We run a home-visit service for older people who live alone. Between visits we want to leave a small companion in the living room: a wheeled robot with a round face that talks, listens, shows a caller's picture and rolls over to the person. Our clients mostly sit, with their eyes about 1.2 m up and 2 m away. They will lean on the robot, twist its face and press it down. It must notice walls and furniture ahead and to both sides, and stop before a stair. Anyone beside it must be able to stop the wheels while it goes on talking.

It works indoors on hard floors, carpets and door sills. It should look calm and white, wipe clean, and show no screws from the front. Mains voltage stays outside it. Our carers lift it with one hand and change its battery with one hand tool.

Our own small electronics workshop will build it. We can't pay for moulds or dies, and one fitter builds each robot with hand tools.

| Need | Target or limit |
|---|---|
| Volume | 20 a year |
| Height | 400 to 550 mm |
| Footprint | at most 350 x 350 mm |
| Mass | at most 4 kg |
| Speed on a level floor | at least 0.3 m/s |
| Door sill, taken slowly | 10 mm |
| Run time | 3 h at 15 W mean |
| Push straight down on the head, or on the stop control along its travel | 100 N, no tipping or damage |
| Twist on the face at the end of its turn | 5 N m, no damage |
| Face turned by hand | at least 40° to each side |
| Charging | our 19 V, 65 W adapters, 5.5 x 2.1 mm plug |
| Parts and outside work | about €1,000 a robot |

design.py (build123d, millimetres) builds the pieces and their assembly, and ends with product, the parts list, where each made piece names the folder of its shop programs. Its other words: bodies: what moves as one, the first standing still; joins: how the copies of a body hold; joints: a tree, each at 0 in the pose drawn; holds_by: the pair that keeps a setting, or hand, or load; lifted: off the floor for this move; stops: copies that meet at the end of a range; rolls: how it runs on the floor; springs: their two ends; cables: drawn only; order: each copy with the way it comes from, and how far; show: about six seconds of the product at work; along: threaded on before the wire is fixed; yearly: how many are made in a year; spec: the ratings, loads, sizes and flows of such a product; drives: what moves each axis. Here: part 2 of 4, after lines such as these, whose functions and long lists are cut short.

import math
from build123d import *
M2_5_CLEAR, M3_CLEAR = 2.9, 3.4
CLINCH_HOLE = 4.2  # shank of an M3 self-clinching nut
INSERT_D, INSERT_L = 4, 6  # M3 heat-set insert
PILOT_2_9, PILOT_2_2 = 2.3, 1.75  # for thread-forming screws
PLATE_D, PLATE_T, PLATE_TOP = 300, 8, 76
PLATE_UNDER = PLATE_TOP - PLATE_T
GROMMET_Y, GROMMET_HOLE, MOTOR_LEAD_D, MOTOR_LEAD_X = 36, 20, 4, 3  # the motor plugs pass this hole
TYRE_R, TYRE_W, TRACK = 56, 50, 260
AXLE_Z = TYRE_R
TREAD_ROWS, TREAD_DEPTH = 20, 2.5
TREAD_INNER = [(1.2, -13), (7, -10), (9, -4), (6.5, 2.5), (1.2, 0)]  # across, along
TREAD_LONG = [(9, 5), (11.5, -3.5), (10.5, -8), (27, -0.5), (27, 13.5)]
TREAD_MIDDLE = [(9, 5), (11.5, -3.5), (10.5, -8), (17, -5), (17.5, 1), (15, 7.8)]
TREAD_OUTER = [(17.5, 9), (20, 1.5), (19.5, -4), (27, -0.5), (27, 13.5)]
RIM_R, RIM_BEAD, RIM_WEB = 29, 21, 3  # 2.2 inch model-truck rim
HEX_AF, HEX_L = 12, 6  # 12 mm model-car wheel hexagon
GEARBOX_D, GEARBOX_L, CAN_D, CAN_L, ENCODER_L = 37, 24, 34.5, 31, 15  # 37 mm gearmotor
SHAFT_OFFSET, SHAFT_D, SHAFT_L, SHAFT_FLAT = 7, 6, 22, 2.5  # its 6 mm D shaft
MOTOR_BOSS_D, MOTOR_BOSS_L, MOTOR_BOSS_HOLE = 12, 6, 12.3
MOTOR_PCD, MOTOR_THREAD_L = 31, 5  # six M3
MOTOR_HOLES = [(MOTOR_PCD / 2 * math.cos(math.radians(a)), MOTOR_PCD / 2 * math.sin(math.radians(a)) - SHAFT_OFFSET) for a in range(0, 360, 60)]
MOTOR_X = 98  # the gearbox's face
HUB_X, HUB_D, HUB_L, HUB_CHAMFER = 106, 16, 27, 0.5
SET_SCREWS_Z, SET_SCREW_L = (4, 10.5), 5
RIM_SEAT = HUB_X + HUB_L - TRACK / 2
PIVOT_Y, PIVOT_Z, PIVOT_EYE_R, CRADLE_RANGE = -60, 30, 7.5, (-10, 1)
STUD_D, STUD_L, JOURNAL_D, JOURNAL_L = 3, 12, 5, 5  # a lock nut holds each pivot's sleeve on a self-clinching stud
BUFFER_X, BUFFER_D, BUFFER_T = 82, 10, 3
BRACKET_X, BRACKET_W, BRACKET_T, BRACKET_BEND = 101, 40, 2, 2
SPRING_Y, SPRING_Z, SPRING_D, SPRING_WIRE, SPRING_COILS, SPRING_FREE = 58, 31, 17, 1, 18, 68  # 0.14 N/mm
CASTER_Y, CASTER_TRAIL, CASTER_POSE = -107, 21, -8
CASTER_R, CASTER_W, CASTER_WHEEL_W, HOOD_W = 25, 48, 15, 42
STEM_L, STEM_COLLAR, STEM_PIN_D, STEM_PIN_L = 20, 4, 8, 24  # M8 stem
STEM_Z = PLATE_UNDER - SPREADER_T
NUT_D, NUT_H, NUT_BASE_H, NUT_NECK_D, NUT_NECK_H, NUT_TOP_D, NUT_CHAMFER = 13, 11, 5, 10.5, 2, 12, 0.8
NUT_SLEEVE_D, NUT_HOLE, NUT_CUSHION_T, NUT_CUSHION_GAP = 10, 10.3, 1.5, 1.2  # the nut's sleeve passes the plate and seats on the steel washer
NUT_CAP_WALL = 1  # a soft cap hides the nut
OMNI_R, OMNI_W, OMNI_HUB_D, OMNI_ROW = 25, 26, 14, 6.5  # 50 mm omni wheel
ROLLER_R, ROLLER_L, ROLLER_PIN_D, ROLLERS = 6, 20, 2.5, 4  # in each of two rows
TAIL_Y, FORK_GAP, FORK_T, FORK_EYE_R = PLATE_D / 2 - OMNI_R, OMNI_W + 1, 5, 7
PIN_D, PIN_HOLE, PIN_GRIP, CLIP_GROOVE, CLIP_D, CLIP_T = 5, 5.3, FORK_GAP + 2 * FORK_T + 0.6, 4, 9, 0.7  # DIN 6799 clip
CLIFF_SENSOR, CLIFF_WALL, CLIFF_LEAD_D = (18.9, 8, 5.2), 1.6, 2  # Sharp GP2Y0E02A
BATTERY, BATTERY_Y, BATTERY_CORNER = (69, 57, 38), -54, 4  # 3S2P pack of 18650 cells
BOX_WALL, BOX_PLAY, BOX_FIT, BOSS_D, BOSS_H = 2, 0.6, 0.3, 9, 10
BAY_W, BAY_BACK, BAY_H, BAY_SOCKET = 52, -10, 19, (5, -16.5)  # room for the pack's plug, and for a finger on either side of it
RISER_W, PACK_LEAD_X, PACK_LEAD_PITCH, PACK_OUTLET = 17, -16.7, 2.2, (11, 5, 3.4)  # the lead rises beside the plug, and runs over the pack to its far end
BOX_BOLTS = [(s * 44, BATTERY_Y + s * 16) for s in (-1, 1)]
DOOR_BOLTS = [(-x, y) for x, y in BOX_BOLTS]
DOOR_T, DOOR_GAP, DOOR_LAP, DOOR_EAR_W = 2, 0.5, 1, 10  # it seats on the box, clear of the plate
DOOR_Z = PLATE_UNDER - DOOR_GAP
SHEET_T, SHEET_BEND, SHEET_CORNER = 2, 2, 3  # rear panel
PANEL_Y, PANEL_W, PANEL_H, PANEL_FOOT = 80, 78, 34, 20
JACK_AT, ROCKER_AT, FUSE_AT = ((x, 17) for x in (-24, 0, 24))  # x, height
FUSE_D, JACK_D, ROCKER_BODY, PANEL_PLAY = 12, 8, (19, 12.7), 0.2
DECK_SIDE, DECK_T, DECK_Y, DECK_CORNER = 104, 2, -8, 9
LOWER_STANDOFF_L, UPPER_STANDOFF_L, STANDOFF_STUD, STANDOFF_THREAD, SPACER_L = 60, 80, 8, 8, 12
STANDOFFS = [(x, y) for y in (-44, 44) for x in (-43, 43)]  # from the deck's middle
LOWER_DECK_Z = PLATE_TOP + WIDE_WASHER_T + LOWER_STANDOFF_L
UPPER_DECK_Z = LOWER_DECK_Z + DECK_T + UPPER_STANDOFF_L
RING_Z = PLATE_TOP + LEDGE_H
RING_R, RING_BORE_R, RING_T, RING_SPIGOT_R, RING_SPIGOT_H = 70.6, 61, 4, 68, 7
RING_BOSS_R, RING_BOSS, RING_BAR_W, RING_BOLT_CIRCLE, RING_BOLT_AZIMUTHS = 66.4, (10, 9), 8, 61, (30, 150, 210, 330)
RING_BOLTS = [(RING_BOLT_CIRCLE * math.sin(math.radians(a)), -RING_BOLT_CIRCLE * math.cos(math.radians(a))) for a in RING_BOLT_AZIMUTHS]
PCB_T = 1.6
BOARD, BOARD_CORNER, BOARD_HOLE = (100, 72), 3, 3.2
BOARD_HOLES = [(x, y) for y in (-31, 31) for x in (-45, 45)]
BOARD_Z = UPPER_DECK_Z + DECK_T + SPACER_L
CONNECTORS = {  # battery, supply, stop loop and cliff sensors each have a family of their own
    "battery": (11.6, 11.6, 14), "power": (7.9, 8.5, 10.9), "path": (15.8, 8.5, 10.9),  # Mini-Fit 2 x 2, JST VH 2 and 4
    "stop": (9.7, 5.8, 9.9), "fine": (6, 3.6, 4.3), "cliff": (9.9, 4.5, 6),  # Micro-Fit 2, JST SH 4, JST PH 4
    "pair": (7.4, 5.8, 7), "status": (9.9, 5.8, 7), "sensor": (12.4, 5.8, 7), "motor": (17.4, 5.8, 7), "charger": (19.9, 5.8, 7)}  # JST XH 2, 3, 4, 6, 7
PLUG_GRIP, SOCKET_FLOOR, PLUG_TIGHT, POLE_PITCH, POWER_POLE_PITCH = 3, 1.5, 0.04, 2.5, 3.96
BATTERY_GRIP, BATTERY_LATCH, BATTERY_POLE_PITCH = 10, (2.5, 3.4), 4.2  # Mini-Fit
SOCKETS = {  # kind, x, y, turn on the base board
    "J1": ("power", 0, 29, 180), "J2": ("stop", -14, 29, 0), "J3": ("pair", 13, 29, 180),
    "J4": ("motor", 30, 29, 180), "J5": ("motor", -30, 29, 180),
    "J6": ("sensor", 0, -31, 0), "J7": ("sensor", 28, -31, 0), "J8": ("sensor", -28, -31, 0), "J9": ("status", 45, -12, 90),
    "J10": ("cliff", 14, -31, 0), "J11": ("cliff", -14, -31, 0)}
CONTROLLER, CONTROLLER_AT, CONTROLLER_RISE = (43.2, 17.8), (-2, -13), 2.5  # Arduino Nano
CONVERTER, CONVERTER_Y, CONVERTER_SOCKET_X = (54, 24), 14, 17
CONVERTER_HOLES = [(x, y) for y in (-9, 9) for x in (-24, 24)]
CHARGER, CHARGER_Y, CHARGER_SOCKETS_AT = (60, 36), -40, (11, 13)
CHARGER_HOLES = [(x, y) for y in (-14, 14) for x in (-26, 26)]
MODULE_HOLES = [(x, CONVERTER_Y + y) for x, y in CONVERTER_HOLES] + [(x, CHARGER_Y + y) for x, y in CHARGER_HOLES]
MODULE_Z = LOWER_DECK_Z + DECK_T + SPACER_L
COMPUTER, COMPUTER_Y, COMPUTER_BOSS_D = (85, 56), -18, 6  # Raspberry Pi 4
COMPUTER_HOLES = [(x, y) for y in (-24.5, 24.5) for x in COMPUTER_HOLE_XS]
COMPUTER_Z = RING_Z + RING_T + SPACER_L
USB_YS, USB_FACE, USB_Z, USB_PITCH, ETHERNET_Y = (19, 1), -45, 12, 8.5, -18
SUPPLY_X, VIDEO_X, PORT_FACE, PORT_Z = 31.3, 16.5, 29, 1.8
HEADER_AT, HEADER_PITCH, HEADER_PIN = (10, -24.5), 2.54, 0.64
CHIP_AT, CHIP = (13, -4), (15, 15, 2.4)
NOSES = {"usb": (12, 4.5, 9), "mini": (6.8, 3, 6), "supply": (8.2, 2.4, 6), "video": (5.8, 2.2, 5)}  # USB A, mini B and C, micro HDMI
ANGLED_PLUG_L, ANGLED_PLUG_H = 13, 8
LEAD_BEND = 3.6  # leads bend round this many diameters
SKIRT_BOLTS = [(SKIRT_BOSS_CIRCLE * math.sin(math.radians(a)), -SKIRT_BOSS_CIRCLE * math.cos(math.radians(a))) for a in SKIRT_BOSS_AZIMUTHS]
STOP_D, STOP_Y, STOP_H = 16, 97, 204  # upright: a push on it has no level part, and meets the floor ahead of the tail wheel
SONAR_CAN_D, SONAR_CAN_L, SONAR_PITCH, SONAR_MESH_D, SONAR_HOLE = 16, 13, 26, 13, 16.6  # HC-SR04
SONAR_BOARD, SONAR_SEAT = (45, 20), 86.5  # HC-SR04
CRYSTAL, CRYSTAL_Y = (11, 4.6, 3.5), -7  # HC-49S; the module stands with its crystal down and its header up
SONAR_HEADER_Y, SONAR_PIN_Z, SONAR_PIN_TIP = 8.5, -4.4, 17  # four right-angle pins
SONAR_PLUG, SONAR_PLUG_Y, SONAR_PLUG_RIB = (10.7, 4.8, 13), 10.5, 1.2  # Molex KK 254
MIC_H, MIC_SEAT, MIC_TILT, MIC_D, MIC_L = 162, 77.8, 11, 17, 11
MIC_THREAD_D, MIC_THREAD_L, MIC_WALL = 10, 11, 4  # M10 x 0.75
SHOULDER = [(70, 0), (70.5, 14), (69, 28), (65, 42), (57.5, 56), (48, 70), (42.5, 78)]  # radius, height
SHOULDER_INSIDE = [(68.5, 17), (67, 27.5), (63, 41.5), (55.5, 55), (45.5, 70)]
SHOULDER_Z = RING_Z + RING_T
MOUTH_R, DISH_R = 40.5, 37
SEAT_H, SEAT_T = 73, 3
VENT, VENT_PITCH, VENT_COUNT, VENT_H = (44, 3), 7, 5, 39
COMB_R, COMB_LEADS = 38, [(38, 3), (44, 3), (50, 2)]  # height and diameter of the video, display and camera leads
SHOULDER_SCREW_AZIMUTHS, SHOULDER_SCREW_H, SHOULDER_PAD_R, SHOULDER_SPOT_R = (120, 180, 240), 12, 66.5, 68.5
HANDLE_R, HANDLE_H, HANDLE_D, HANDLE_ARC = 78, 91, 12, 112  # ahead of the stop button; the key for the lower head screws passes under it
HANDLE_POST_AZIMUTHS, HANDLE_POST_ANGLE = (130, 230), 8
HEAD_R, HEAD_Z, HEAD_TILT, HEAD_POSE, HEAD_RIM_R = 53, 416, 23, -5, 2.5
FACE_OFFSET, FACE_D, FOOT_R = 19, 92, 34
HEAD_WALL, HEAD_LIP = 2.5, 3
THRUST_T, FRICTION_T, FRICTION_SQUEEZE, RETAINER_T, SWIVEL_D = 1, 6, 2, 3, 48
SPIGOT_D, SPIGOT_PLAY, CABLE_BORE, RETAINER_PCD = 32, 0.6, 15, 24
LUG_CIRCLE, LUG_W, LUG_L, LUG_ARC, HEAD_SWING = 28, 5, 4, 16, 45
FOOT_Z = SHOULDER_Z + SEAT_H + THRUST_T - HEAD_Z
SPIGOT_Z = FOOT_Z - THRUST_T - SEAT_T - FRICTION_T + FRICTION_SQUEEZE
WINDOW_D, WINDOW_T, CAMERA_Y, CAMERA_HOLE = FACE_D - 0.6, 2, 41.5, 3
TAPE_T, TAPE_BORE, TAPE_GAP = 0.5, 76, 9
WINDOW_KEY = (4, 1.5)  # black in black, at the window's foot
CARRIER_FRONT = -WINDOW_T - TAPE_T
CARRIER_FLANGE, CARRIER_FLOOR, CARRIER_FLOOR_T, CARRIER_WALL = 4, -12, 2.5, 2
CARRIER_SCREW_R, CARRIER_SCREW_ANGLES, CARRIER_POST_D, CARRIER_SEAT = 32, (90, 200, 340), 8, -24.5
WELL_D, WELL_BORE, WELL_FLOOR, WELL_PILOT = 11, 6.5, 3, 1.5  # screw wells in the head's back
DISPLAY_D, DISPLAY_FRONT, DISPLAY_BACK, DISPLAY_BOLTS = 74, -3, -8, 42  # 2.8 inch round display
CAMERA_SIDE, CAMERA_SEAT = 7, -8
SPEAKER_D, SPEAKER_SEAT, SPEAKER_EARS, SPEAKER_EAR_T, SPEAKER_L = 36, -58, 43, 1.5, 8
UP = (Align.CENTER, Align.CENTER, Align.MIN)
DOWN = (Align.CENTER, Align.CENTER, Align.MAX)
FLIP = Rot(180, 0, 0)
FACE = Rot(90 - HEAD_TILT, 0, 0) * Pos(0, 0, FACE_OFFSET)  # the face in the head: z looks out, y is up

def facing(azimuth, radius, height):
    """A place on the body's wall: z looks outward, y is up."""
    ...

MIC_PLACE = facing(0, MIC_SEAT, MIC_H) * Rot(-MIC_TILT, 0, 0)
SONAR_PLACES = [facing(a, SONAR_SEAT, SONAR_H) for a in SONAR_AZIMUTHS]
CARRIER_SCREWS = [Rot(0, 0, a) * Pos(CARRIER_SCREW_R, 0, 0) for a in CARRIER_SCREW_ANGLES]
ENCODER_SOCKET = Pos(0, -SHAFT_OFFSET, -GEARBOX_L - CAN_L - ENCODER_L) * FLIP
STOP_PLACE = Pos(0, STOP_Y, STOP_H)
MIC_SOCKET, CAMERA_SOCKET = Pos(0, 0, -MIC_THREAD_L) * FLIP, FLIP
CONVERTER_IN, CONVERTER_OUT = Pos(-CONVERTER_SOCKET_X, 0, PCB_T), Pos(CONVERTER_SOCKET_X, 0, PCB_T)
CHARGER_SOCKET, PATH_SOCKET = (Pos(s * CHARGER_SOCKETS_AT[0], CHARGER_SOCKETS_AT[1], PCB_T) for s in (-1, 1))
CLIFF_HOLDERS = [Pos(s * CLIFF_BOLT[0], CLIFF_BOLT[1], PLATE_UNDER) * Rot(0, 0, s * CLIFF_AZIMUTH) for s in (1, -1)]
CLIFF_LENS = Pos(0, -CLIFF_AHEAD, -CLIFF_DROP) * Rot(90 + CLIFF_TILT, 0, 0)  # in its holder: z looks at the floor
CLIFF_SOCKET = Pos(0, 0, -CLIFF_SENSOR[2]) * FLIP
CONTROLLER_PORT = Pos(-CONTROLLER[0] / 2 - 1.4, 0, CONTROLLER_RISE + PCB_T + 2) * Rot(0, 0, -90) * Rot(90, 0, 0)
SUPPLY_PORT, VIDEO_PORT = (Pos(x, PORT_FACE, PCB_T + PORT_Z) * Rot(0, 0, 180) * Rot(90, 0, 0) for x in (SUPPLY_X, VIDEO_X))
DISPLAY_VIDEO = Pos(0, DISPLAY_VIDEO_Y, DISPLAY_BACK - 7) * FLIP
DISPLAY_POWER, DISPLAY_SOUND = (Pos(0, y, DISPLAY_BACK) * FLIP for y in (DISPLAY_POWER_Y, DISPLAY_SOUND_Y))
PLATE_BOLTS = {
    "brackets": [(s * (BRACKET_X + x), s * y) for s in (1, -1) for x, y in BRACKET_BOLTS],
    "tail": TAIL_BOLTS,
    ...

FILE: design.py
def rear_arc(width, angle):
    """An arc-shaped slot behind the head's swivel."""
    with BuildSketch() as arc:
        with BuildLine(mode=Mode.PRIVATE) as middle:
            CenterArc((0, 0), LUG_CIRCLE, 90 - angle / 2, angle)
        SlotArc(middle.edge(), width)
    return arc.sketch


def make_shoulder():
    foot_r, (lip_r, lip_h) = SHOULDER[0][0], SHOULDER[-1]
    bore_r = SHOULDER_INSIDE[0][0]
    seat_r = (SPIGOT_D + SPIGOT_PLAY) / 2
    with BuildPart() as shoulder:
        with BuildSketch(Plane.XZ):
            with BuildLine():
                Spline(*SHOULDER)
                ThreePointArc((lip_r, lip_h), ((lip_r + MOUTH_R) / 2, lip_h + 0.6), (MOUTH_R, lip_h))
                Polyline((MOUTH_R, lip_h), (DISH_R, SEAT_H), (seat_r + 0.5, SEAT_H), (seat_r, SEAT_H - 0.5), (seat_r, SEAT_H - SEAT_T), SHOULDER_INSIDE[-1])
                Spline(*SHOULDER_INSIDE)
                Polyline(SHOULDER_INSIDE[0], (bore_r, 0.5), (bore_r + 0.5, 0), (foot_r, 0))
            make_face()
        revolve()
        # the handle: two posts that grow out of the wall, and a bar round the back of the neck
        for azimuth in HANDLE_POST_AZIMUTHS:
            with BuildSketch(Plane.XZ.rotated((0, 0, azimuth - 90 - HANDLE_POST_ANGLE / 2))):
                low, middle, high = [(r - 1, h) for r, h in SHOULDER[2:5]]  # in the middle of the wall
                Polygon(low, (HANDLE_R + 4, HANDLE_H), (HANDLE_R - 4, HANDLE_H), high, middle, align=None)
            revolve(revolution_arc=HANDLE_POST_ANGLE)
        with BuildSketch(Plane.XZ.rotated((0, 0, 90 - HANDLE_ARC / 2))):
            with Locations((HANDLE_R, HANDLE_H)):
                Circle(HANDLE_D / 2)
        revolve(revolution_arc=HANDLE_ARC)
        track = Pos(0, 0, SEAT_H) * rear_arc(LUG_W + 1, LUG_ARC + 2 * (HEAD_SWING - 1))  # its ends stop the head's lug
        extrude(track, amount=SEAT_T, dir=(0, 0, -1), mode=Mode.SUBTRACT)
        with Locations(*[facing(a, SHOULDER_PAD_R, RING_SPIGOT_H + 1) for a in SHOULDER_SCREW_AZIMUTHS]):  # pads under sunk screws
            Box(RING_BOSS[0], 9, 2.5, align=(Align.CENTER, Align.MIN, Align.MIN))
        with Locations(*[facing(a, SHOULDER_SPOT_R, SHOULDER_SCREW_H) for a in SHOULDER_SCREW_AZIMUTHS]):
            Cylinder(3.2, 3, align=UP, mode=Mode.SUBTRACT)
            Cylinder(M3_CLEAR / 2 + 0.1, 4, align=DOWN, mode=Mode.SUBTRACT)
        with BuildSketch(Plane.YZ):  # the head's leads snap into this comb
            with Locations((-COMB_R - 2, SEAT_H - 1)):
                Rectangle(9, SEAT_H + 3 - COMB_LEADS[0][0], align=(Align.CENTER, Align.MAX))
            for height, d in COMB_LEADS:
                with Locations((-COMB_R, height)):
                    Circle(d / 2 + 0.1, mode=Mode.SUBTRACT)
                    Rectangle(5, 0.8 * d, align=(Align.MIN, Align.CENTER), mode=Mode.SUBTRACT)
        extrude(amount=2.5, both=True)
        with BuildSketch(Plane(facing(180, DISH_R, VENT_H))):  # air outlets over the computer
            with GridLocations(0, VENT_PITCH, 1, VENT_COUNT):
                Rectangle(*VENT)
        extrude(amount=40, mode=Mode.SUBTRACT)
    return shoulder.part


# ================================================================ head
def ball_section(radius, flat):
    """Half section of a ball about the face's axis, cut off at flat from its centre."""
    tilt = Rot(90 - HEAD_TILT, 0, 0)
    with BuildSketch(Plane(tilt * Location(Plane.XZ))) as section:
        Circle(radius)
        with Locations((0, flat)):
            Rectangle(2 * radius, 3 * radius, align=(Align.MIN, Align.MAX), mode=Mode.INTERSECT)
        if radius == HEAD_R:
            fillet(section.vertices().sort_by(Axis.X)[-1], HEAD_RIM_R)
    return section.sketch


def make_head_shell():
    axis = Axis((0, 0, 0), Plane(FACE).z_dir)
    wells = [FACE * place * Pos(0, 0, CARRIER_SEAT) for place in CARRIER_SCREWS]
    with BuildPart() as room:  # the hollow, less the bosses that stand in it
        revolve(ball_section(HEAD_R - HEAD_WALL, FACE_OFFSET - HEAD_LIP), axis)
        split(bisect_by=Plane.XY.offset(FOOT_Z + HEAD_WALL + 0.5))
        with Locations(*[well * Pos(0, 0, WELL_PILOT) for well in wells]):
            Cylinder(WELL_D / 2, HEAD_R, align=DOWN, mode=Mode.SUBTRACT)
        with BuildSketch(Plane(FACE).offset(SPEAKER_SEAT)):
            Circle(SPEAKER_D / 2)
            SlotCenterToCenter(SPEAKER_EARS, 7)
            Circle(SPEAKER_D / 2 - 2, mode=Mode.SUBTRACT)
        extrude(amount=-15, mode=Mode.SUBTRACT)
    with BuildPart() as shell:
        revolve(ball_section(HEAD_R, FACE_OFFSET), axis)
        split(bisect_by=Plane.XY.offset(FOOT_Z))
        with BuildSketch(Plane.XZ):  # foot and swivel spigot
            Polygon((0, SPIGOT_Z), (SPIGOT_D / 2 - 0.5, SPIGOT_Z), (SPIGOT_D / 2, SPIGOT_Z + 0.5), (SPIGOT_D / 2, FOOT_Z), (FOOT_R - 1, FOOT_Z),
                    (FOOT_R, FOOT_Z + 1), (FOOT_R, FOOT_Z + 7), (0, FOOT_Z + 7), align=None)
        revolve()
        extrude(Pos(0, 0, FOOT_Z) * rear_arc(LUG_W, LUG_ARC), amount=LUG_L, dir=(0, 0, -1))  # stop lug
        add(room.part, mode=Mode.SUBTRACT)
        with Locations(FACE * Pos(0, 0, 1)):
            Cylinder(FACE_D / 2, HEAD_LIP + 2, align=DOWN, mode=Mode.SUBTRACT)
        with Locations((0, 0, SPIGOT_Z)):
            Cylinder(CABLE_BORE / 2, 14, align=UP, mode=Mode.SUBTRACT)
            with PolarLocations(RETAINER_PCD / 2, 3, start_angle=90):
                Cylinder(PILOT_2_9 / 2, 14, align=UP, mode=Mode.SUBTRACT)
        with Locations(*wells):  # the carrier's posts stand in these, and are screwed from behind
            Cone(CARRIER_POST_D / 2 + 0.2, CARRIER_POST_D / 2 + 0.5, WELL_PILOT, align=UP, mode=Mode.SUBTRACT)
            Cylinder(M3_CLEAR / 2 + 0.1, WELL_FLOOR, align=DOWN, mode=Mode.SUBTRACT)
            with Locations((0, 0, -WELL_FLOOR)):
                Cylinder(WELL_BORE / 2, HEAD_R, align=DOWN, mode=Mode.SUBTRACT)
        with Locations(*[FACE * Pos(s * SPEAKER_EARS / 2, 0, SPEAKER_SEAT) for s in (-1, 1)]):
            Cylinder(PILOT_2_2 / 2, 6, align=DOWN, mode=Mode.SUBTRACT)
        with BuildSketch(Plane(FACE).offset(SPEAKER_SEAT)):  # sound slots
            for y, length in ((-10, 14), (-5, 23), (0, 26), (5, 23), (10, 14)):
                with Locations((0, y)):
                    SlotOverall(length, 2.2)
        extrude(amount=-20, mode=Mode.SUBTRACT)
    return shell.part


def window_key(play=0.0):
    with BuildSketch() as key:
        with Locations((0, -WINDOW_D / 2)):
            RectangleRounded(WINDOW_KEY[0] + 2 * play, 2 * (WINDOW_KEY[1] + play), 0.8 + play)
    return key.sketch


def make_display_carrier():
    """A cup behind the window: the display lies in it, the camera in a notch of its flange. It comes out of the head with all three."""
    bore, flange_back, back = DISPLAY_D / 2 + 0.3, CARRIER_FRONT - CARRIER_FLANGE, CARRIER_FLOOR - CARRIER_FLOOR_T
    with BuildPart() as carrier:
        with BuildSketch(Plane.XZ):
            Polygon((0, back), (bore + CARRIER_WALL - 1, back), (bore + CARRIER_WALL, back + 1), (bore + CARRIER_WALL, flange_back),
                    (WINDOW_D / 2 - 0.5, flange_back), (WINDOW_D / 2, flange_back + 0.5), (WINDOW_D / 2, CARRIER_FRONT),
                    (bore + 0.5, CARRIER_FRONT), (bore, CARRIER_FRONT - 0.5), (bore, CARRIER_FLOOR), (0, CARRIER_FLOOR), align=None)
        revolve()
        with Locations((0, CAMERA_Y, flange_back)):
            Box(CAMERA_SIDE + 4, CAMERA_SIDE, 4, align=DOWN)
        with Locations((0, CAMERA_Y, CAMERA_SEAT)):
            Box(CAMERA_SIDE + 0.4, CAMERA_SIDE + 4, 10, align=UP, mode=Mode.SUBTRACT)
            Box(*(side + 0.6 for side in CONNECTORS["fine"][:2]), 4, align=DOWN, mode=Mode.SUBTRACT)  # for its socket
        with BuildSketch(Plane.XY.offset(CARRIER_FLOOR)):
            RectangleRounded(30, 44, 5)  # the plugs pass here
            with GridLocations(DISPLAY_BOLTS, DISPLAY_BOLTS, 2, 2):
                Circle(M2_5_CLEAR / 2 + 0.05)
        extrude(amount=-CARRIER_FLOOR_T, mode=Mode.SUBTRACT)
        with Locations(*[place * Pos(0, 0, CARRIER_SEAT) for place in CARRIER_SCREWS]):
            Cylinder(CARRIER_POST_D / 2, back - CARRIER_SEAT, align=UP)
            Cylinder(INSERT_D / 2, INSERT_L + 2, align=UP, mode=Mode.SUBTRACT)
        with BuildSketch(Plane.XY.offset(CARRIER_FRONT)):  # clocks the window, so that its hole lies over the lens
            add(window_key())
            Circle(WINDOW_D / 2, mode=Mode.INTERSECT)
        extrude(amount=-CARRIER_FRONT)
    return carrier.part


def make_face_window():
    with BuildPart() as window:
        Cylinder(WINDOW_D / 2, WINDOW_T, align=UP)
        with Locations((0, CAMERA_Y)):
            Hole(CAMERA_HOLE / 2)
        extrude(window_key(0.2), amount=WINDOW_T, mode=Mode.SUBTRACT)
    return window.part


def make_window_tape():
    with BuildPart() as tape:
        Cylinder(WINDOW_D / 2 - 0.2, TAPE_T, align=UP)
        Hole(TAPE_BORE / 2)
        with Locations((0, CAMERA_Y)):
            Box(TAPE_GAP, 20, 2, mode=Mode.SUBTRACT)
        extrude(window_key(0.4), amount=TAPE_T, mode=Mode.SUBTRACT)
    return tape.part


def flat_ring(outside, bore, thickness):
    with BuildPart() as ring:
        Cylinder(outside / 2, thickness, align=UP)
        Hole(bore / 2)
    return ring.part


def make_thrust_washer():
    return flat_ring(SWIVEL_D, SPIGOT_D + 1, THRUST_T)


def make_friction_washer():
    """At its free thickness; seat and retainer squeeze it by a third, which holds the head with about 0.5 N m."""
    return flat_ring(SWIVEL_D, SPIGOT_D + 1, FRICTION_T)


def make_head_retainer():
    with BuildPart() as retainer:
        Cylinder(SWIVEL_D / 2, RETAINER_T, align=UP)
        Hole(CABLE_BORE / 2)
        with PolarLocations(RETAINER_PCD / 2, 3, start_angle=90):
            Hole(M3_CLEAR / 2)
    return retainer.part


# ================================================================ bought: wheels, gearmotors, caster, omni wheel
def make_tyre():
    """Hollow model-truck tyre with a chevron block tread; z is its axis."""
    half, root, shoulder, side = TYRE_W / 2, TYRE_R - TREAD_DEPTH, TYRE_W / 2 - 4, 46
    row = 360 / TREAD_ROWS
    with BuildPart(mode=Mode.PRIVATE) as blocks:  # two rows; the long shoulder block changes sides
        for turn, hand, shapes in ((0, 1, (TREAD_INNER, TREAD_LONG)), (0, -1, (TREAD_INNER, TREAD_MIDDLE, TREAD_OUTER)),
                                   (row, 1, (TREAD_INNER, TREAD_MIDDLE, TREAD_OUTER)), (row, -1, (TREAD_INNER, TREAD_LONG))):
            plane = Plane(Rot(0, 0, turn) * Location(Plane.YZ.offset(40)))
            with BuildSketch(plane):
                for shape in shapes:
                    Polygon(*[(along, hand * across) for across, along in shape[::-hand]], align=None)
            extrude(amount=20, dir=plane.z_dir)
        with BuildSketch(Plane.XZ):
            with BuildLine():
                Bezier((TYRE_R - 2.2, -shoulder), (TYRE_R + 2.2, 0), (TYRE_R - 2.2, shoulder))
                Polyline((TYRE_R - 2.2, shoulder), (root - 2.5, half - 0.8), (side + 1, half), (side + 1, half - 2.5), (root - 3, shoulder - 1))
                Polyline((TYRE_R - 2.2, -shoulder), (root - 2.5, 0.8 - half), (side + 1, -half), (side + 1, 2.5 - half), (root - 3, 1 - shoulder))
                Line((root - 3, 1 - shoulder), (root - 3, shoulder - 1))
            make_face()
        revolve(mode=Mode.INTERSECT)
    with BuildPart() as tyre:
        with BuildSketch(Plane.XZ):
            with BuildLine():
                Polyline((root - 2, -shoulder), (root, 0), (root - 2, shoulder))
                Line((root - 4, 1.5 - shoulder), (root - 4, shoulder - 1.5))
                for s in (-1, 1):
                    Line((root - 2, s * shoulder), (side, s * (half - 0.7)))
                    ThreePointArc((side, s * (half - 0.7)), (38, s * (half - 1)), (RIM_R + 3, s * RIM_BEAD))
                    Polyline((RIM_R + 3, s * RIM_BEAD), (RIM_R, s * RIM_BEAD), (RIM_R, s * (RIM_BEAD - 3.5)), (RIM_R + 3, s * (RIM_BEAD - 3.5)))
                    ThreePointArc((RIM_R + 3, s * (RIM_BEAD - 3.5)), (38, s * (half - 3.4)), (side - 0.5, s * (half - 3)))
                    Line((side - 0.5, s * (half - 3)), (root - 4, s * (shoulder - 1.5)))
            make_face()
        revolve()
        add([blocks.part.rotate(Axis.Z, (n + 0.5) * row, transform=True) for n in range(0, TREAD_ROWS, 2)], clean=False)
    return tyre.part


def make_tyre_foam():
    with BuildPart() as foam:
        Cylinder(TYRE_R - TREAD_DEPTH - 4, 2 * (RIM_BEAD - 4))
        Hole(RIM_R)
    return foam.part


def make_rim():
    edge, web = RIM_BEAD + 1.5, RIM_SEAT + RIM_WEB
    with BuildPart() as rim:
        with BuildSketch(Plane.XZ):
            Polygon((0, RIM_SEAT - HEX_L), (10, RIM_SEAT - HEX_L), (10, RIM_SEAT), (RIM_R - 2, 15), (RIM_R - 2, -edge), (RIM_R + 2.5, -edge),
                    (RIM_R + 2.5, -RIM_BEAD), (RIM_R, -RIM_BEAD), (RIM_R, RIM_BEAD), (RIM_R + 2.5, RIM_BEAD), (RIM_R + 2.5, edge),
                    (RIM_R - 2, edge), (RIM_R - 2, 19), (9, web), (0, web), align=None)
        revolve()
        with BuildSketch(Plane.XY.offset(RIM_SEAT)):
            RegularPolygon(HEX_AF / 2, 6, major_radius=False)
        extrude(amount=-HEX_L, mode=Mode.SUBTRACT)
        Hole(4.2 / 2)
        with PolarLocations(19, 6):
            Hole(6.5)
    return rim.part


def make_gearmotor():
    """Gearbox and motor can; the origin is where the shaft leaves the mounting face."""
    with BuildPart() as motor:
        with Locations((0, -SHAFT_OFFSET)):
            Cylinder(GEARBOX_D / 2, GEARBOX_L, align=DOWN)
            Cylinder(CAN_D / 2, GEARBOX_L + CAN_L, align=DOWN)
        Cylinder(MOTOR_BOSS_D / 2, MOTOR_BOSS_L, align=UP)
        chamfer(motor.edges().sort_by(Axis.Z)[-1], 0.5)
        with Locations((0, 0, MOTOR_BOSS_L)):
            Hole(SHAFT_D / 2 + 0.02, MOTOR_BOSS_L + 14)
        with Locations(*MOTOR_HOLES):
            Hole(3 / 2, MOTOR_THREAD_L)
    return motor.part


def make_gearmotor_shaft():
    with BuildPart() as shaft:
        with Locations((0, 0, SHAFT_L)):
            Cylinder(SHAFT_D / 2 - 0.01, SHAFT_L + 13.9, align=DOWN)
        chamfer(shaft.edges().sort_by(Axis.Z)[-1], 0.3)
        with Locations((0, -SHAFT_FLAT - 1, SHAFT_L)):
            Box(SHAFT_D, 2, 15, align=DOWN, mode=Mode.SUBTRACT)
    return shaft.part


def make_encoder():
    with BuildPart() as encoder:
        with Locations((0, -SHAFT_OFFSET, -GEARBOX_L - CAN_L)):
            Cylinder(CAN_D / 2, ENCODER_L, align=DOWN)
        fillet(encoder.edges().sort_by(Axis.Z)[0], 2)
        with Locations(ENCODER_SOCKET):
            add(make_socket("motor"))
    return encoder.part


def make_caster_stem():
    with BuildPart() as stem:
        Cylinder(8 / 2, STEM_L, align=UP)
        chamfer(stem.edges().sort_by(Axis.Z)[-1], 0.8)
        with BuildSketch():
            RegularPolygon(13 / 2, 6, major_radius=False)
        extrude(amount=-STEM_COLLAR)
        Cylinder(STEM_PIN_D / 2 - 0.05, STEM_COLLAR + STEM_PIN_L, align=DOWN)
    return stem.part


def make_caster_hood():
    """The origin lies on the floor under the stem."""
    top, web = STEM_Z - STEM_COLLAR, CASTER_W - 2 * CASTER_WHEEL_W - 1
    with BuildPart() as hood:
        with BuildSketch(Plane.YZ):
            with Locations((-CASTER_TRAIL, CASTER_R)):
                Circle(CASTER_R + 3)
                Circle(CASTER_R + 1, mode=Mode.SUBTRACT)
            with Locations((0, CASTER_R - 3)):
                Rectangle(200, 100, align=(Align.CENTER, Align.MAX), mode=Mode.SUBTRACT)
        extrude(amount=HOOD_W / 2, both=True)
        fillet(hood.edges().filter_by(GeomType.CIRCLE).group_by(SortBy.RADIUS)[-1], 1)
        with BuildSketch(Plane.YZ):
            with Locations((-CASTER_TRAIL, CASTER_R)):
                Circle(CASTER_R + 2)
            with Locations((0, CASTER_R - 8)):
                Rectangle(200, 100, align=(Align.CENTER, Align.MAX), mode=Mode.SUBTRACT)
        extrude(amount=web / 2, both=True)
        with Locations((0, 0, top)):
            Cylinder(web / 2 - 0.5, STEM_PIN_L + 8, align=DOWN)
            Hole(STEM_PIN_D / 2, STEM_PIN_L + 0.2)
        with Locations(Pos(0, -CASTER_TRAIL, CASTER_R) * Rot(0, 90, 0)):
            Hole(6 / 2)
    return hood.part


def make_caster_axle():
    with BuildPart() as axle:
        Cylinder(6 / 2, CASTER_W - 4)
        with Locations((0, 0, CASTER_W / 2 - 2), (0, 0, 2 - CASTER_W / 2)):
            Cylinder(4.5, 1.6)
    return axle.part


def make_caster_wheel():
    """The origin lies in the middle of the axle."""
    with BuildPart() as wheel:
        with Locations((0, 0, CASTER_W / 2)):
            Cylinder(CASTER_R, CASTER_WHEEL_W, align=DOWN)
            fillet(wheel.edges().filter_by(GeomType.CIRCLE), 1.5)
            CounterBoreHole(3.05, 5, 3)
        with BuildSketch(Plane.XY.offset(CASTER_W / 2)):
            Circle(CASTER_R - 4)
            Circle(8, mode=Mode.SUBTRACT)
        extrude(amount=-2, mode=Mode.SUBTRACT)
    return wheel.part


def make_caster_cap():
    """Is pushed over the caster's nut, down to its cushion. The origin lies on the plate's top."""
    with BuildPart() as cap:
        with Locations((0, 0, NUT_CUSHION_T)):
            Cylinder(NUT_D / 2 + NUT_CAP_WALL, NUT_H + NUT_CAP_WALL - NUT_CUSHION_T, align=UP)
        fillet(cap.edges().sort_by(Axis.Z)[-1], 0.8)
        with Locations((0, 0, NUT_CUSHION_T)):
            Cylinder((NUT_D - PLUG_TIGHT) / 2, NUT_H - NUT_CUSHION_T, align=UP, mode=Mode.SUBTRACT)
    return cap.part


def roller_places():
    """Two rows, one in the gaps of the other; z is the roller's axis."""
    return [Rot(0, 0, (k + row / 2) * 360 / ROLLERS) * Pos(0, ROLLER_R - OMNI_R, (1 - 2 * row) * OMNI_ROW) * Rot(0, 90, 0) for row in (0, 1) for k in range(ROLLERS)]


def make_omni_hub():
    with BuildPart() as hub:
        with Locations((0, 0, OMNI_ROW), (0, 0, -OMNI_ROW)):
            Cylinder(OMNI_R - 2, 8)
        with Locations(*roller_places()):
            Box(10, 2 * ROLLER_R + 1, ROLLER_L + 0.6, mode=Mode.SUBTRACT)
            Cylinder(ROLLER_PIN_D / 2, ROLLER_L + 1)
        Cylinder(OMNI_HUB_D / 2, OMNI_W)
        Hole(PIN_D / 2 + 0.05)
    return hub.part


def make_omni_roller():
    end = math.sqrt(OMNI_R ** 2 - (ROLLER_L / 2) ** 2) - OMNI_R + ROLLER_R
    with BuildPart() as roller:
        with BuildSketch(Plane.XZ):
            with BuildLine():
                ThreePointArc((end, -ROLLER_L / 2), (ROLLER_R, 0), (end, ROLLER_L / 2))
                Polyline((end, ROLLER_L / 2), (ROLLER_PIN_D / 2, ROLLER_L / 2), (ROLLER_PIN_D / 2, -ROLLER_L / 2), (end, -ROLLER_L / 2))
            make_face()
        revolve()
    return roller.part


# ================================================================ bought: plugs and electrics
def keyed_section(kind, tight=0.0):
    length, width, _ = CONNECTORS[kind]
    with BuildSketch() as section:
        Rectangle(length - 1.6 + tight, width - 1.6 + tight)
        with Locations((0, -width / 2)):
            Rectangle(2, 1, align=(Align.CENTER, Align.MIN))
    return section.sketch


def make_socket(kind):
    with BuildPart(mode=Mode.PRIVATE) as socket:
        Box(*CONNECTORS[kind], align=UP)
        extrude(Pos(0, 0, SOCKET_FLOOR) * keyed_section(kind), amount=CONNECTORS[kind][2], mode=Mode.SUBTRACT)
    return socket.part


def make_plug(kind, grip=PLUG_GRIP):
    """As it sits in a socket at the origin."""
    length, width, height = CONNECTORS[kind]
    with BuildPart() as plug:
        extrude(Pos(0, 0, SOCKET_FLOOR) * keyed_section(kind, PLUG_TIGHT), amount=height - SOCKET_FLOOR)
        with Locations((0, 0, height)):
            Box(length, width, grip, align=UP)
    return plug.part


def make_battery_plug():
    """A finger presses its latch against the thumb on the other side; the latch's hook is left out."""
    length, _, height = CONNECTORS["battery"]
    with BuildPart() as plug:
        add(make_plug("battery", BATTERY_GRIP))
        with Locations((-length / 2, 0, height)):
            Box(*BATTERY_LATCH, BATTERY_GRIP - 1, align=(Align.MAX, Align.CENTER, Align.MIN))
    return plug.part


def make_port_plug(kind):
    """A moulded plug; its lead leaves backward or, angled, up or down."""
    width, height, length = NOSES[kind]
    with BuildPart() as plug:
        Box(width + PLUG_TIGHT, height + PLUG_TIGHT, length, align=DOWN)
        with BuildSketch():
            RectangleRounded(width + 3, ANGLED_PLUG_H, 2)
        extrude(amount=ANGLED_PLUG_L)
    return plug.part


def make_sonar_plug():
    """Its rib lets it into the skirt's channel one way only."""
    length, width, height = SONAR_PLUG
    with BuildPart() as plug:
        Box(length, width, height, align=UP)
        with Locations((0, width / 2)):
            Box(length - 4, SONAR_PLUG_RIB, height, align=(Align.CENTER, Align.MIN, Align.MIN))
        with GridLocations(HEADER_PITCH, 0, 4, 1):
            Box(HEADER_PIN - PLUG_TIGHT, HEADER_PIN - PLUG_TIGHT, SONAR_PIN_TIP - SONAR_PLUG_Y, align=UP, mode=Mode.SUBTRACT)
    return plug.part


def make_battery_socket():
    """Snaps into the roof of the plug's bay: a flange above it, two barbs below."""
    half = CONNECTORS["battery"][0] / 2
    with BuildPart() as socket:
        add(make_socket("battery"))
        with BuildSketch(Plane.XZ):
            for s in (-1, 1):
                Polygon(*[(s * x, z) for x, z in ((half, 4), (half + 1.5, 4), (half + 1.5, 6), (half, 6))[::s]], align=None)
                Polygon(*[(s * x, z) for x, z in ((half, 6 + BOX_WALL), (half + 0.7, 6 + BOX_WALL), (half, 13))[::s]], align=None)
        extrude(amount=2.5, both=True)
    return socket.part


def make_battery():
    with BuildPart() as battery:
        with BuildSketch():
            RectangleRounded(*BATTERY[:2], BATTERY_CORNER)
        extrude(amount=BATTERY[2])
        chamfer(battery.faces().filter_by(Plane.XY).edges(), 1)
        with Locations((PACK_LEAD_X, 1 - BATTERY[1] / 2, BATTERY[2])):
            Box(*PACK_OUTLET, align=(Align.CENTER, Align.MIN, Align.MIN))  # grips the lead
    return battery.part


def make_converter():
    with BuildPart() as converter:
        Box(*CONVERTER, PCB_T, align=UP)
        with Locations(*CONVERTER_HOLES):
            Hole(BOARD_HOLE / 2)
        with Locations((-5, -4, PCB_T)):
            Box(12, 12, 7, align=UP)  # choke
        with Locations((7, -6, PCB_T), (7, 6, PCB_T)):
            Cylinder(4, 10, align=UP)
        with Locations((-5, 7, PCB_T)):
            Box(10, 8, 4, align=UP)
        with Locations(CONVERTER_IN):
            add(make_socket("pair"))
        with Locations(CONVERTER_OUT):
            Box(7, 7, 6, align=UP)  # grip of its fixed lead
    return converter.part

def make_charger():
    with BuildPart() as charger:
        Box(*CHARGER, PCB_T, align=UP)
        with Locations(*CHARGER_HOLES):
            Hole(BOARD_HOLE / 2)
        with Locations((2, -6, PCB_T)):
            Box(12, 12, 6, align=UP)  # choke
        with Locations((-16, -6, PCB_T), (16, -6, PCB_T)):
            Cylinder(4, 10, align=UP)
        with Locations(CHARGER_SOCKET):
            add(make_socket("charger"))
        with Locations(PATH_SOCKET):
            add(make_socket("path"))
    return charger.part


def make_controller():
    with BuildPart() as controller:
        with GridLocations(0, 6 * HEADER_PITCH, 1, 2):
            Box(15 * HEADER_PITCH, HEADER_PITCH, CONTROLLER_RISE, align=UP)
        with Locations((0, 0, CONTROLLER_RISE)):
            Box(*CONTROLLER, PCB_T, align=UP)
            Box(7, 7, PCB_T + 1, rotation=(0, 0, 45), align=UP)
        with Locations(CONTROLLER_PORT):
            Box(NOSES["mini"][0] + 1, 4, 9, align=DOWN)
            Box(*NOSES["mini"], align=DOWN, mode=Mode.SUBTRACT)
    return controller.part


def make_computer():
    with BuildPart() as computer:
        with BuildSketch():
            RectangleRounded(*COMPUTER, 3)
        extrude(amount=PCB_T)
        with Locations(*COMPUTER_HOLES):
            Hole(2.7 / 2)
        with Locations((*HEADER_AT, PCB_T)):
            Box(20 * HEADER_PITCH, 2 * HEADER_PITCH, 2.5, align=UP)
            with GridLocations(HEADER_PITCH, HEADER_PITCH, 20, 2):
                Box(HEADER_PIN, HEADER_PIN, 8.5, align=UP)
        with Locations((-2, -4, PCB_T)):
            Box(10, 15, 1.2, align=UP)  # memory
        with Locations((*CHIP_AT, PCB_T)):
            Box(*CHIP, align=UP)
        for place, kind in ((SUPPLY_PORT, "supply"), (VIDEO_PORT, "video")):
            with Locations(place):
                Box(NOSES[kind][0] + 1, 2 * PORT_Z, 7.5, align=DOWN)
                Box(*NOSES[kind], align=DOWN, mode=Mode.SUBTRACT)
    return computer.part


def make_usb_socket():
    """Two USB A mouths, one over the other; the origin lies in the upper one."""
    with BuildPart() as socket:
        with Locations((0, -USB_Z)):
            Box(14.5, 16, 17, align=(Align.CENTER, Align.MIN, Align.MAX))
        with Locations((0, 0), (0, -USB_PITCH)):
            Box(*NOSES["usb"], align=DOWN, mode=Mode.SUBTRACT)
    return socket.part


def make_network_socket():
    with BuildPart() as socket:
        Box(21, 16, 13.5, align=(Align.MIN, Align.CENTER, Align.MIN))
        with Locations((0, 0, 2)):
            Box(12, 12, 9, align=(Align.MIN, Align.CENTER, Align.MIN), mode=Mode.SUBTRACT)
    return socket.part


def make_computer_heat_sink():
    with BuildPart() as sink:
        Box(*CHIP[:2], 12, align=UP)
        with Locations((0, 0, 4)):
            with GridLocations(2.8, 0, 5, 1):
                Box(1.8, CHIP[1], 8, align=UP, mode=Mode.SUBTRACT)
    return sink.part


def make_sonar_board():
    with BuildPart() as board:
        Box(*SONAR_BOARD, PCB_T, align=DOWN)
        with BuildSketch():
            with Locations((0, CRYSTAL_Y)):
                SlotOverall(*CRYSTAL[:2])
        extrude(amount=CRYSTAL[2])
        with Locations((0, 0, -PCB_T)):
            with GridLocations(12, 0, 3, 1):
                Box(4, 9, 1.5, align=DOWN)
        with Locations((0, SONAR_HEADER_Y, -PCB_T)):
            Box(4 * HEADER_PITCH, HEADER_PITCH, 2.4, align=DOWN)
        with Locations((0, SONAR_HEADER_Y - HEADER_PIN / 2, SONAR_PIN_Z - HEADER_PIN / 2)):
            with GridLocations(HEADER_PITCH, 0, 4, 1):
                Box(HEADER_PIN, HEADER_PIN, 1.8 - SONAR_PIN_Z, align=(Align.CENTER, Align.MIN, Align.MIN))
                Box(HEADER_PIN, SONAR_PIN_TIP - SONAR_HEADER_Y, HEADER_PIN, align=(Align.CENTER, Align.MIN, Align.MIN))
    return board.part


def make_sonar_can():
    with BuildPart() as can:
        Cylinder(SONAR_CAN_D / 2, SONAR_CAN_L, align=UP)
        fillet(can.edges().sort_by(Axis.Z)[-1], 0.6)
        with Locations((0, 0, SONAR_CAN_L)):
            Hole(SONAR_MESH_D / 2, 1)
    return can.part


def make_sonar_mesh():
    with BuildPart() as mesh:
        with Locations((0, 0, SONAR_CAN_L - 1)):
            Cylinder(SONAR_MESH_D / 2, 0.7, align=UP)
    return mesh.part


def make_cliff_sensor():
    """The origin lies between its two lenses."""
    with BuildPart() as sensor:
        Box(*CLIFF_SENSOR, align=DOWN)
        with GridLocations(CLIFF_SENSOR[0] / 2, 0, 2, 1):
            Cylinder(2, 0.6, align=DOWN, mode=Mode.SUBTRACT)
        with Locations(CLIFF_SOCKET):
            add(make_socket("fine"))
    return sensor.part


def make_microphone():
    with BuildPart() as microphone:
        Cylinder(MIC_D / 2, MIC_L, align=UP)
        fillet(microphone.edges().sort_by(Axis.Z)[-1], 4.5)
        Cylinder(MIC_THREAD_D / 2, MIC_THREAD_L, align=DOWN)
        with Locations(MIC_SOCKET):
            add(make_socket("fine"))
    return microphone.part


def make_display():
    with BuildPart() as display:
        with Locations((0, 0, DISPLAY_BACK)):
            Cylinder(DISPLAY_D / 2, DISPLAY_FRONT - DISPLAY_BACK, align=UP)
        with Locations((0, 0, CARRIER_FLOOR)):
            with GridLocations(DISPLAY_BOLTS, DISPLAY_BOLTS, 2, 2):
                Cylinder(2.8, DISPLAY_BACK - CARRIER_FLOOR, align=UP)
                Cylinder(2.5 / 2, 7, align=UP, mode=Mode.SUBTRACT)
        with Locations(DISPLAY_VIDEO):
            Box(NOSES["video"][0] + 1, 2 * PORT_Z, 7, align=DOWN)
            Box(*NOSES["video"], align=DOWN, mode=Mode.SUBTRACT)
        with Locations(DISPLAY_POWER):
            add(make_socket("sensor"))
        with Locations(DISPLAY_SOUND):
            add(make_socket("pair"))
    return display.part


def make_camera():
    with BuildPart() as camera:
        Box(CAMERA_SIDE, CAMERA_SIDE, 3.5, align=UP)
        Cylinder(2.5, 5.6, align=UP)
        with Locations(CAMERA_SOCKET):
            add(make_socket("fine"))
    return camera.part


def make_speaker():
    with BuildPart() as speaker:
        with BuildSketch():
            Circle(SPEAKER_D / 2)
            SlotCenterToCenter(SPEAKER_EARS, 6)
        extrude(amount=SPEAKER_EAR_T)
        with Locations((0, 0, SPEAKER_EAR_T)):
            Cone(SPEAKER_D / 2 - 1, 10, 3, align=UP)
        Cylinder(9, SPEAKER_L, align=UP)
        Cone(SPEAKER_D / 2 - 3, 5, 3, align=UP, mode=Mode.SUBTRACT)
        with GridLocations(SPEAKER_EARS, 0, 2, 1):
            Hole(2.5 / 2)
    return speaker.part


def make_rocker_switch():
    with BuildPart() as switch:
        Box(*ROCKER_BODY, 11, align=DOWN)
        Box(21, 15, 2, align=UP)
        with BuildSketch(Plane.XZ):
            Polygon((-8.3, 2), (8.3, 2), (8.3, 5), (-8.3, 3), align=None)
        extrude(amount=5, both=True)
        with GridLocations(7, 0, 2, 1):
            Box(0.8, 4.8, 17, align=DOWN)
        with BuildSketch(Plane.XZ):  # barbs behind the panel
            for s in (-1, 1):
                Polygon(*[(s * x, z) for x, z in ((9.4, -SHEET_T), (9.4, -8), (10.1, -SHEET_T))[::s]], align=None)
        extrude(amount=2, both=True)
    return switch.part


def make_stop_button():
    with BuildPart() as button:
        with Locations((0, 0, 7)):
            Cylinder(12, 7, align=UP)
        fillet(button.edges().sort_by(Axis.Z)[-1], 4)
        Cylinder(6, 7, align=UP)
        Cylinder(10, 3, align=UP)
        Cylinder(STOP_D / 2, 12, align=DOWN)
        Cylinder(STOP_D / 2 - 1, 22, align=DOWN)
        with GridLocations(7, 0, 2, 1):
            Box(0.5, 2.8, 28, align=DOWN)
    return button.part


def make_fuse_holder():
    with BuildPart() as holder:
        Cylinder(5.5, 9, align=UP)
        chamfer(holder.edges().sort_by(Axis.Z)[-1], 0.8)
        Cylinder(7.5, 3, align=UP)
        Cylinder(FUSE_D / 2, 10, align=DOWN)
        Cylinder(FUSE_D / 2 - 1, 23, align=DOWN)
        with GridLocations(7, 0, 2, 1):
            Box(0.5, 2.8, 28, align=DOWN)
    return holder.part


def make_charge_socket():
    with BuildPart() as socket:
        Cylinder(5, 2, align=UP)
        Cylinder(JACK_D / 2, 8, align=DOWN)
        Cylinder(3.25, 13, align=DOWN)
        with Locations((0, 0, 2)):
            Hole(5.6 / 2, 10)
        Cylinder(1, 9, align=DOWN)
    return socket.part


def make_grommet():
    """Closes round both motor leads and grips them; its slits are left out."""
    with BuildPart() as grommet:
        with Locations((0, 0, -1.5)):
            Cylinder(GROMMET_HOLE / 2 + 1.2, PLATE_T + 3, align=UP)
        fillet(grommet.edges().filter_by(GeomType.CIRCLE), 1)
        with GridLocations(2 * MOTOR_LEAD_X, 0, 2, 1):
            Hole(MOTOR_LEAD_D / 2)
        with BuildSketch():
            Circle(GROMMET_HOLE)
            Circle(GROMMET_HOLE / 2, mode=Mode.SUBTRACT)
        extrude(amount=PLATE_T, mode=Mode.SUBTRACT)
    return grommet.part


# ================================================================ bought: fasteners
def make_screw(d, length, head_d, head_h, key=0.0, point=0.12):
    """A button head with a hexagon socket, or without key a pan head with a cross recess."""
    with BuildPart() as screw:
        with BuildSketch(Plane.XZ):
            with BuildLine():
                tip, rim, crown = d * (0.5 - min(point, 0.4)), head_h * (0.15 if key else 0.45), head_d * (0.25 if key else 0.32)
                Polyline((crown, head_h), (0, head_h), (0, -length), (tip, -length), (d / 2, point * d - length), (d / 2, 0), (head_d / 2, 0), (head_d / 2, rim))
                RadiusArc((head_d / 2, rim), (crown, head_h), -head_d / 2)
            make_face()
        revolve()
        with BuildSketch(Plane.XY.offset(head_h)):
            if key:
                RegularPolygon(key / 2, 6, major_radius=False)
            else:
                Rectangle(d, d / 4)
                Rectangle(d / 4, d)
        extrude(amount=-0.6 * head_h, mode=Mode.SUBTRACT)
    return screw.part


def make_set_screw():
    with BuildPart() as screw:
        Cylinder(4 / 2, SET_SCREW_L, align=DOWN)
        chamfer(screw.edges().sort_by(Axis.Z)[0], 0.45)
        with BuildSketch():
            RegularPolygon(2 / 2, 6, major_radius=False)
        extrude(amount=-2, mode=Mode.SUBTRACT)
    return screw.part


def make_hexagon(d, flats, length):
    """A nut, or a spacer that is tapped right through."""
    with BuildPart() as nut:
        with BuildSketch():
            RegularPolygon(flats / 2, 6, major_radius=False)
        extrude(amount=length)
        Hole(d / 2)
    return nut.part


def make_standoff(length, stud):
    with BuildPart() as standoff:
        with BuildSketch():
            RegularPolygon(5.5 / 2, 6, major_radius=False)
        extrude(amount=length)
        Cylinder(3 / 2, STANDOFF_THREAD, align=UP, mode=Mode.SUBTRACT)
        with Locations((0, 0, length)):
            if stud:
                Cylinder(3 / 2, STANDOFF_STUD, align=UP)
            else:
                Hole(3 / 2, STANDOFF_THREAD)
    return standoff.part


def make_clevis_pin():
    """The origin lies under the head; the shank points to -z."""
    with BuildPart() as pin:
        Cylinder(PIN_D / 2, PIN_GRIP + 3, align=DOWN)
        chamfer(pin.edges().sort_by(Axis.Z)[0], 0.5)
        Cylinder(4, 2, align=UP)
        with BuildSketch(Plane.XY.offset(-PIN_GRIP)):
            Circle(PIN_D)
            Circle(CLIP_GROOVE / 2, mode=Mode.SUBTRACT)
        extrude(amount=-CLIP_T - 0.05, mode=Mode.SUBTRACT)
    return pin.part


def make_clinch_stud():
    """The origin lies in its flush head."""
    with BuildPart() as stud:
        Cylinder(STUD_D / 2, STUD_L, align=UP)
        chamfer(stud.edges().sort_by(Axis.Z)[-1], 0.36)
    return stud.part


def make_lock_nut():
    """ISO 10511 M3."""
    with BuildPart() as nut:
        Cylinder(5 / 2, 4, align=UP)
        add(make_hexagon(STUD_D, 5.5, 2.4))
        Hole(STUD_D / 2)
    return nut.part


def make_journal():
    with BuildPart() as sleeve:
        Cylinder(JOURNAL_D / 2, JOURNAL_L, align=UP)
        chamfer(sleeve.edges().filter_by(GeomType.CIRCLE), 0.2)
        Hole(STUD_D / 2 + 0.05)
    return sleeve.part


def make_flanged_sleeve(outside, bore, length, flange_d, flange_t):
    """The origin lies under the flange; the shank points to -z."""
    with BuildPart() as sleeve:
        Cylinder(outside / 2, length, align=DOWN)
        chamfer(sleeve.edges().sort_by(Axis.Z)[0], 0.2)
        Cylinder(flange_d / 2, flange_t, align=UP)
        Hole(bore / 2)
    return sleeve.part


def make_buffer():
    with BuildPart() as buffer:
        Cone(BUFFER_D / 2 - 0.8, BUFFER_D / 2, BUFFER_T, align=DOWN)
    return buffer.part


def make_e_clip():
    """Open toward +x."""
    with BuildPart() as clip:
        with BuildSketch():
            Circle(CLIP_D / 2)
            Circle(CLIP_GROOVE / 2, mode=Mode.SUBTRACT)
            Rectangle(CLIP_D, 0.85 * CLIP_GROOVE, align=(Align.MIN, Align.CENTER), mode=Mode.SUBTRACT)
        extrude(amount=CLIP_T)
    return clip.part


def make_clinch_nut():
    with BuildPart() as nut:
        Cylinder(6.3 / 2, 1.5, align=UP)
        Cylinder(CLINCH_HOLE / 2, 0.9, align=DOWN)
        Hole(3 / 2)
    return nut.part


def make_insert():
    with BuildPart() as insert:
        Cylinder(INSERT_D / 2, INSERT_L, align=DOWN)
        Hole(3 / 2)
    return insert.part


# ================================================================ places
ON_PLATE = Pos(0, 0, PLATE_TOP)
SIDES = [Rot(0, 0, 0), Rot(0, 0, 180)]  # the left drive is the right one turned round
BRACKETS = [Pos(s * BRACKET_X, 0, 0) for s in (1, -1)]
MOTORS, HUBS, WHEELS = ([side * Pos(x, 0, AXLE_Z) * Location(Plane.YZ) for side in SIDES] for x in (MOTOR_X, HUB_X, TRACK / 2))
PIVOTS = [Pos(0, PIVOT_Y, PIVOT_Z) * side * Location(Plane.YZ) for side in SIDES]
SPRING = Pos(0, SPRING_Y, SPRING_Z)
CASTER = Pos(0, CASTER_Y, 0) * Rot(0, 0, CASTER_POSE)
CASTER_AXLE = CASTER * Pos(0, -CASTER_TRAIL, CASTER_R) * Rot(0, 90, 0)
TAIL_WHEEL = Pos(0, TAIL_Y, OMNI_R) * Location(Plane.YZ)
TAIL_PIN = Pos(FORK_GAP / 2 + FORK_T, TAIL_Y, OMNI_R) * Rot(0, 90, 0)
CLIFF_SENSORS = [holder * CLIFF_LENS for holder in CLIFF_HOLDERS]
PACK = Pos(0, BATTERY_Y, DOOR_Z)
BATTERY_SOCKET = ON_PLATE * Pos(*BAY_SOCKET, BAY_H + BOX_WALL + 6) * FLIP
PANEL = Pos(0, PANEL_Y, PLATE_TOP)
FUSE, JACK, ROCKER = (PANEL * Pos(x, 0, h) * Rot(-90, 0, 0) for x, h in (FUSE_AT, JACK_AT, ROCKER_AT))
BEHIND_PANEL = Pos(0, 0, -SHEET_T) * FLIP
STOP = ON_PLATE * STOP_PLACE
ON_CONVERTER, ON_CHARGER = Pos(0, CONVERTER_Y, MODULE_Z), Pos(0, CHARGER_Y, MODULE_Z)
ON_BOARD = Pos(0, DECK_Y, BOARD_Z)
ON_CONTROLLER = ON_BOARD * Pos(*CONTROLLER_AT, PCB_T)
ON_COMPUTER = Pos(0, COMPUTER_Y, COMPUTER_Z)
SOCKET = {name: ON_BOARD * Pos(x, y, PCB_T) * Rot(0, 0, turn) for name, (_, x, y, turn) in SOCKETS.items()}
SPACERS = [*(Pos(x, y, LOWER_DECK_Z + DECK_T) for x, y in MODULE_HOLES), *(Pos(x, DECK_Y + y, UPPER_DECK_Z + DECK_T) for x, y in BOARD_HOLES)]
SONARS = [ON_PLATE * place for place in SONAR_PLACES]
MICROPHONE = ON_PLATE * MIC_PLACE
HEAD = Pos(0, 0, HEAD_Z) * Rot(0, 0, HEAD_POSE)
ON_FACE = HEAD * FACE
CAMERA = ON_FACE * Pos(0, CAMERA_Y, CAMERA_SEAT)
PLUGS = {  # keyed plugs with several copies, at the places of their sockets
    "pair": [SOCKET["J3"], ON_CONVERTER * CONVERTER_IN, ON_FACE * DISPLAY_SOUND],
    "motor": [SOCKET["J4"], SOCKET["J5"], *(motor * ENCODER_SOCKET for motor in MOTORS)],
    "sensor": [SOCKET["J6"], SOCKET["J7"], SOCKET["J8"], ON_FACE * DISPLAY_POWER],
    "fine": [MICROPHONE * MIC_SOCKET, CAMERA * CAMERA_SOCKET, *(sensor * CLIFF_SOCKET for sensor in CLIFF_SENSORS)],
    "cliff": [SOCKET["J10"], SOCKET["J11"]]}
INSERTS = {  # by the piece that they are melted into; z looks out of the hole
    "Tail bracket-1": [Pos(x, y, PLATE_UNDER) for x, y in PLATE_BOLTS["tail"]],
    **{f"Cliff holder-{n}": [holder] for n, holder in enumerate(CLIFF_HOLDERS, 1)},
    "Battery box-1": [Pos(x, y, z) * FLIP for bolts, z in ((BOX_BOLTS, PLATE_TOP), (DOOR_BOLTS, DOOR_Z)) for x, y in bolts],
    "Skirt-1": [*(Pos(x, y, PLATE_TOP) * FLIP for x, y in SKIRT_BOLTS), *(Pos(x, y, RING_Z) for x, y in RING_BOLTS)],
    "Shoulder ring-1": [facing(a, RING_BOSS_R, SHOULDER_Z + SHOULDER_SCREW_H) for a in SHOULDER_SCREW_AZIMUTHS],
    "Display carrier-1": [ON_FACE * place * Pos(0, 0, CARRIER_SEAT) * FLIP for place in CARRIER_SCREWS]}
# The faces that the screws, or their washers, bear on
PLATE_SEATS = [Pos(x, y, PLATE_TOP) if name in ("tail", "cliff") else Pos(x, y, PLATE_UNDER) * FLIP for name, group in PLATE_BOLTS.items() for x, y in group]
DECK_SEATS = [*(spacer * Pos(0, 0, -DECK_T) * FLIP for spacer in SPACERS), *(Pos(x, DECK_Y + y, UPPER_DECK_Z + DECK_T) for x, y in STANDOFFS)]
RING_SEATS = [Pos(x, y, SHOULDER_Z) for x, y in RING_BOLTS]
DOOR_SEATS = [Pos(x, y, DOOR_Z - DOOR_T) * FLIP for x, y in DOOR_BOLTS]


# ================================================================ wiring
def on(place, x=0.0, y=0.0, z=0.0):
    return (place * Pos(x, y, z)).position


def plug_end(place, kind, pole=0.0, beyond=0.0):
    """Where a lead leaves a keyed plug, or a point beyond that on the plug's axis."""
    return on(place, pole, 0, CONNECTORS[kind][2] + PLUG_GRIP + beyond)


def carrier_of(point):
    """What lies above the seat turns with the head; what lies by the motors' plugs swings with the cradle."""
    return "head" if point.Z > SHOULDER_Z + SEAT_H else "cradle" if point.Z < AXLE_Z and abs(point.Y) < 1 else "frame"


def lead(d, finish, *corners):
    """A lead that runs straight from corner to corner and rounds each."""
    corners = [Vector(corner) for corner in corners]
    ways = [(b - a).normalized() for a, b in zip(corners, corners[1:])]
    points = [(corners[0], ways[0])]
    for corner, into, out in zip(corners[1:], ways, ways[1:]):
        cut = LEAD_BEND * d * math.tan(math.radians(into.get_angle(out)) / 2)
        points += [(corner - into * cut, into), (corner + out * cut, out)]
    points.append((corners[-1], ways[-1]))
    return {"d": d, "finish": f"{finish} plastic",
            "through": [[carrier_of(point), [round(v, 2) for v in point], [round(v, 3) for v in way]] for point, way in points]}


def cores(d, colours, way):
    """Single cores side by side; way gives the corners of the one whose pole lies so far from the plug's middle."""
    return [lead(d, colour, *way((k - (len(colours) - 1) / 2) * POLE_PITCH)) for k, colour in enumerate(colours)]


def down_into(name, level, pole=0.0):
    """The last two corners of a lead that drops from a level into a plug on the base board."""
    end = plug_end(SOCKET[name], SOCKETS[name][0], pole)
    return (end.X, end.Y, level), end


def angled_end(port, side=1):
    """Where a lead leaves an angled plug, upward or downward."""
    return on(port, 0, side * ANGLED_PLUG_H / 2, ANGLED_PLUG_L / 2)


def battery_pole(across, along):
    """One of the four poles at the back of the battery's socket."""
    return BATTERY_SOCKET.position + Vector(across, along) * BATTERY_POLE_PITCH / 2


def path_pole(k):
    """The charger's power poles: system plus, system minus, battery minus, battery plus."""
    return plug_end(ON_CHARGER * PATH_SOCKET, "path", (k - 1.5) * POWER_POLE_PITCH)


def through_the_deck(end, low):
    """The last corners of a lead that rises through the lower deck's slot, and drops into a plug on the charger."""
    return (end.X, DECK_Y - 2, low), (end.X, DECK_Y - 2, end.Z + 9), end + (0, 0, 9), end


def battery_leads():
    def core(colour, across, along):
        """The pack's own lead, 120 mm long: it lets the pack down to the floor, or aside, before the plug is pulled."""
        end = battery_pole(across, along) - (0, 0, CONNECTORS["battery"][2] + BATTERY_GRIP)
        x, low, high = PACK_LEAD_X - (across + along / 2) * PACK_LEAD_PITCH, DOOR_Z + 2.7 - 1.3 * across, DOOR_Z + BATTERY[2] + 2
        return lead(2, colour, (x, BATTERY_Y - BATTERY[1] / 2 + 1 + PACK_OUTLET[1], high), (x, end.Y, high), (x, end.Y, low), (end.X, end.Y, low), end)

    return [core("red", 1, 1), core("black", 1, -1), core("white", -1, 1), core("white", -1, -1)]  # plus, minus, thermistor
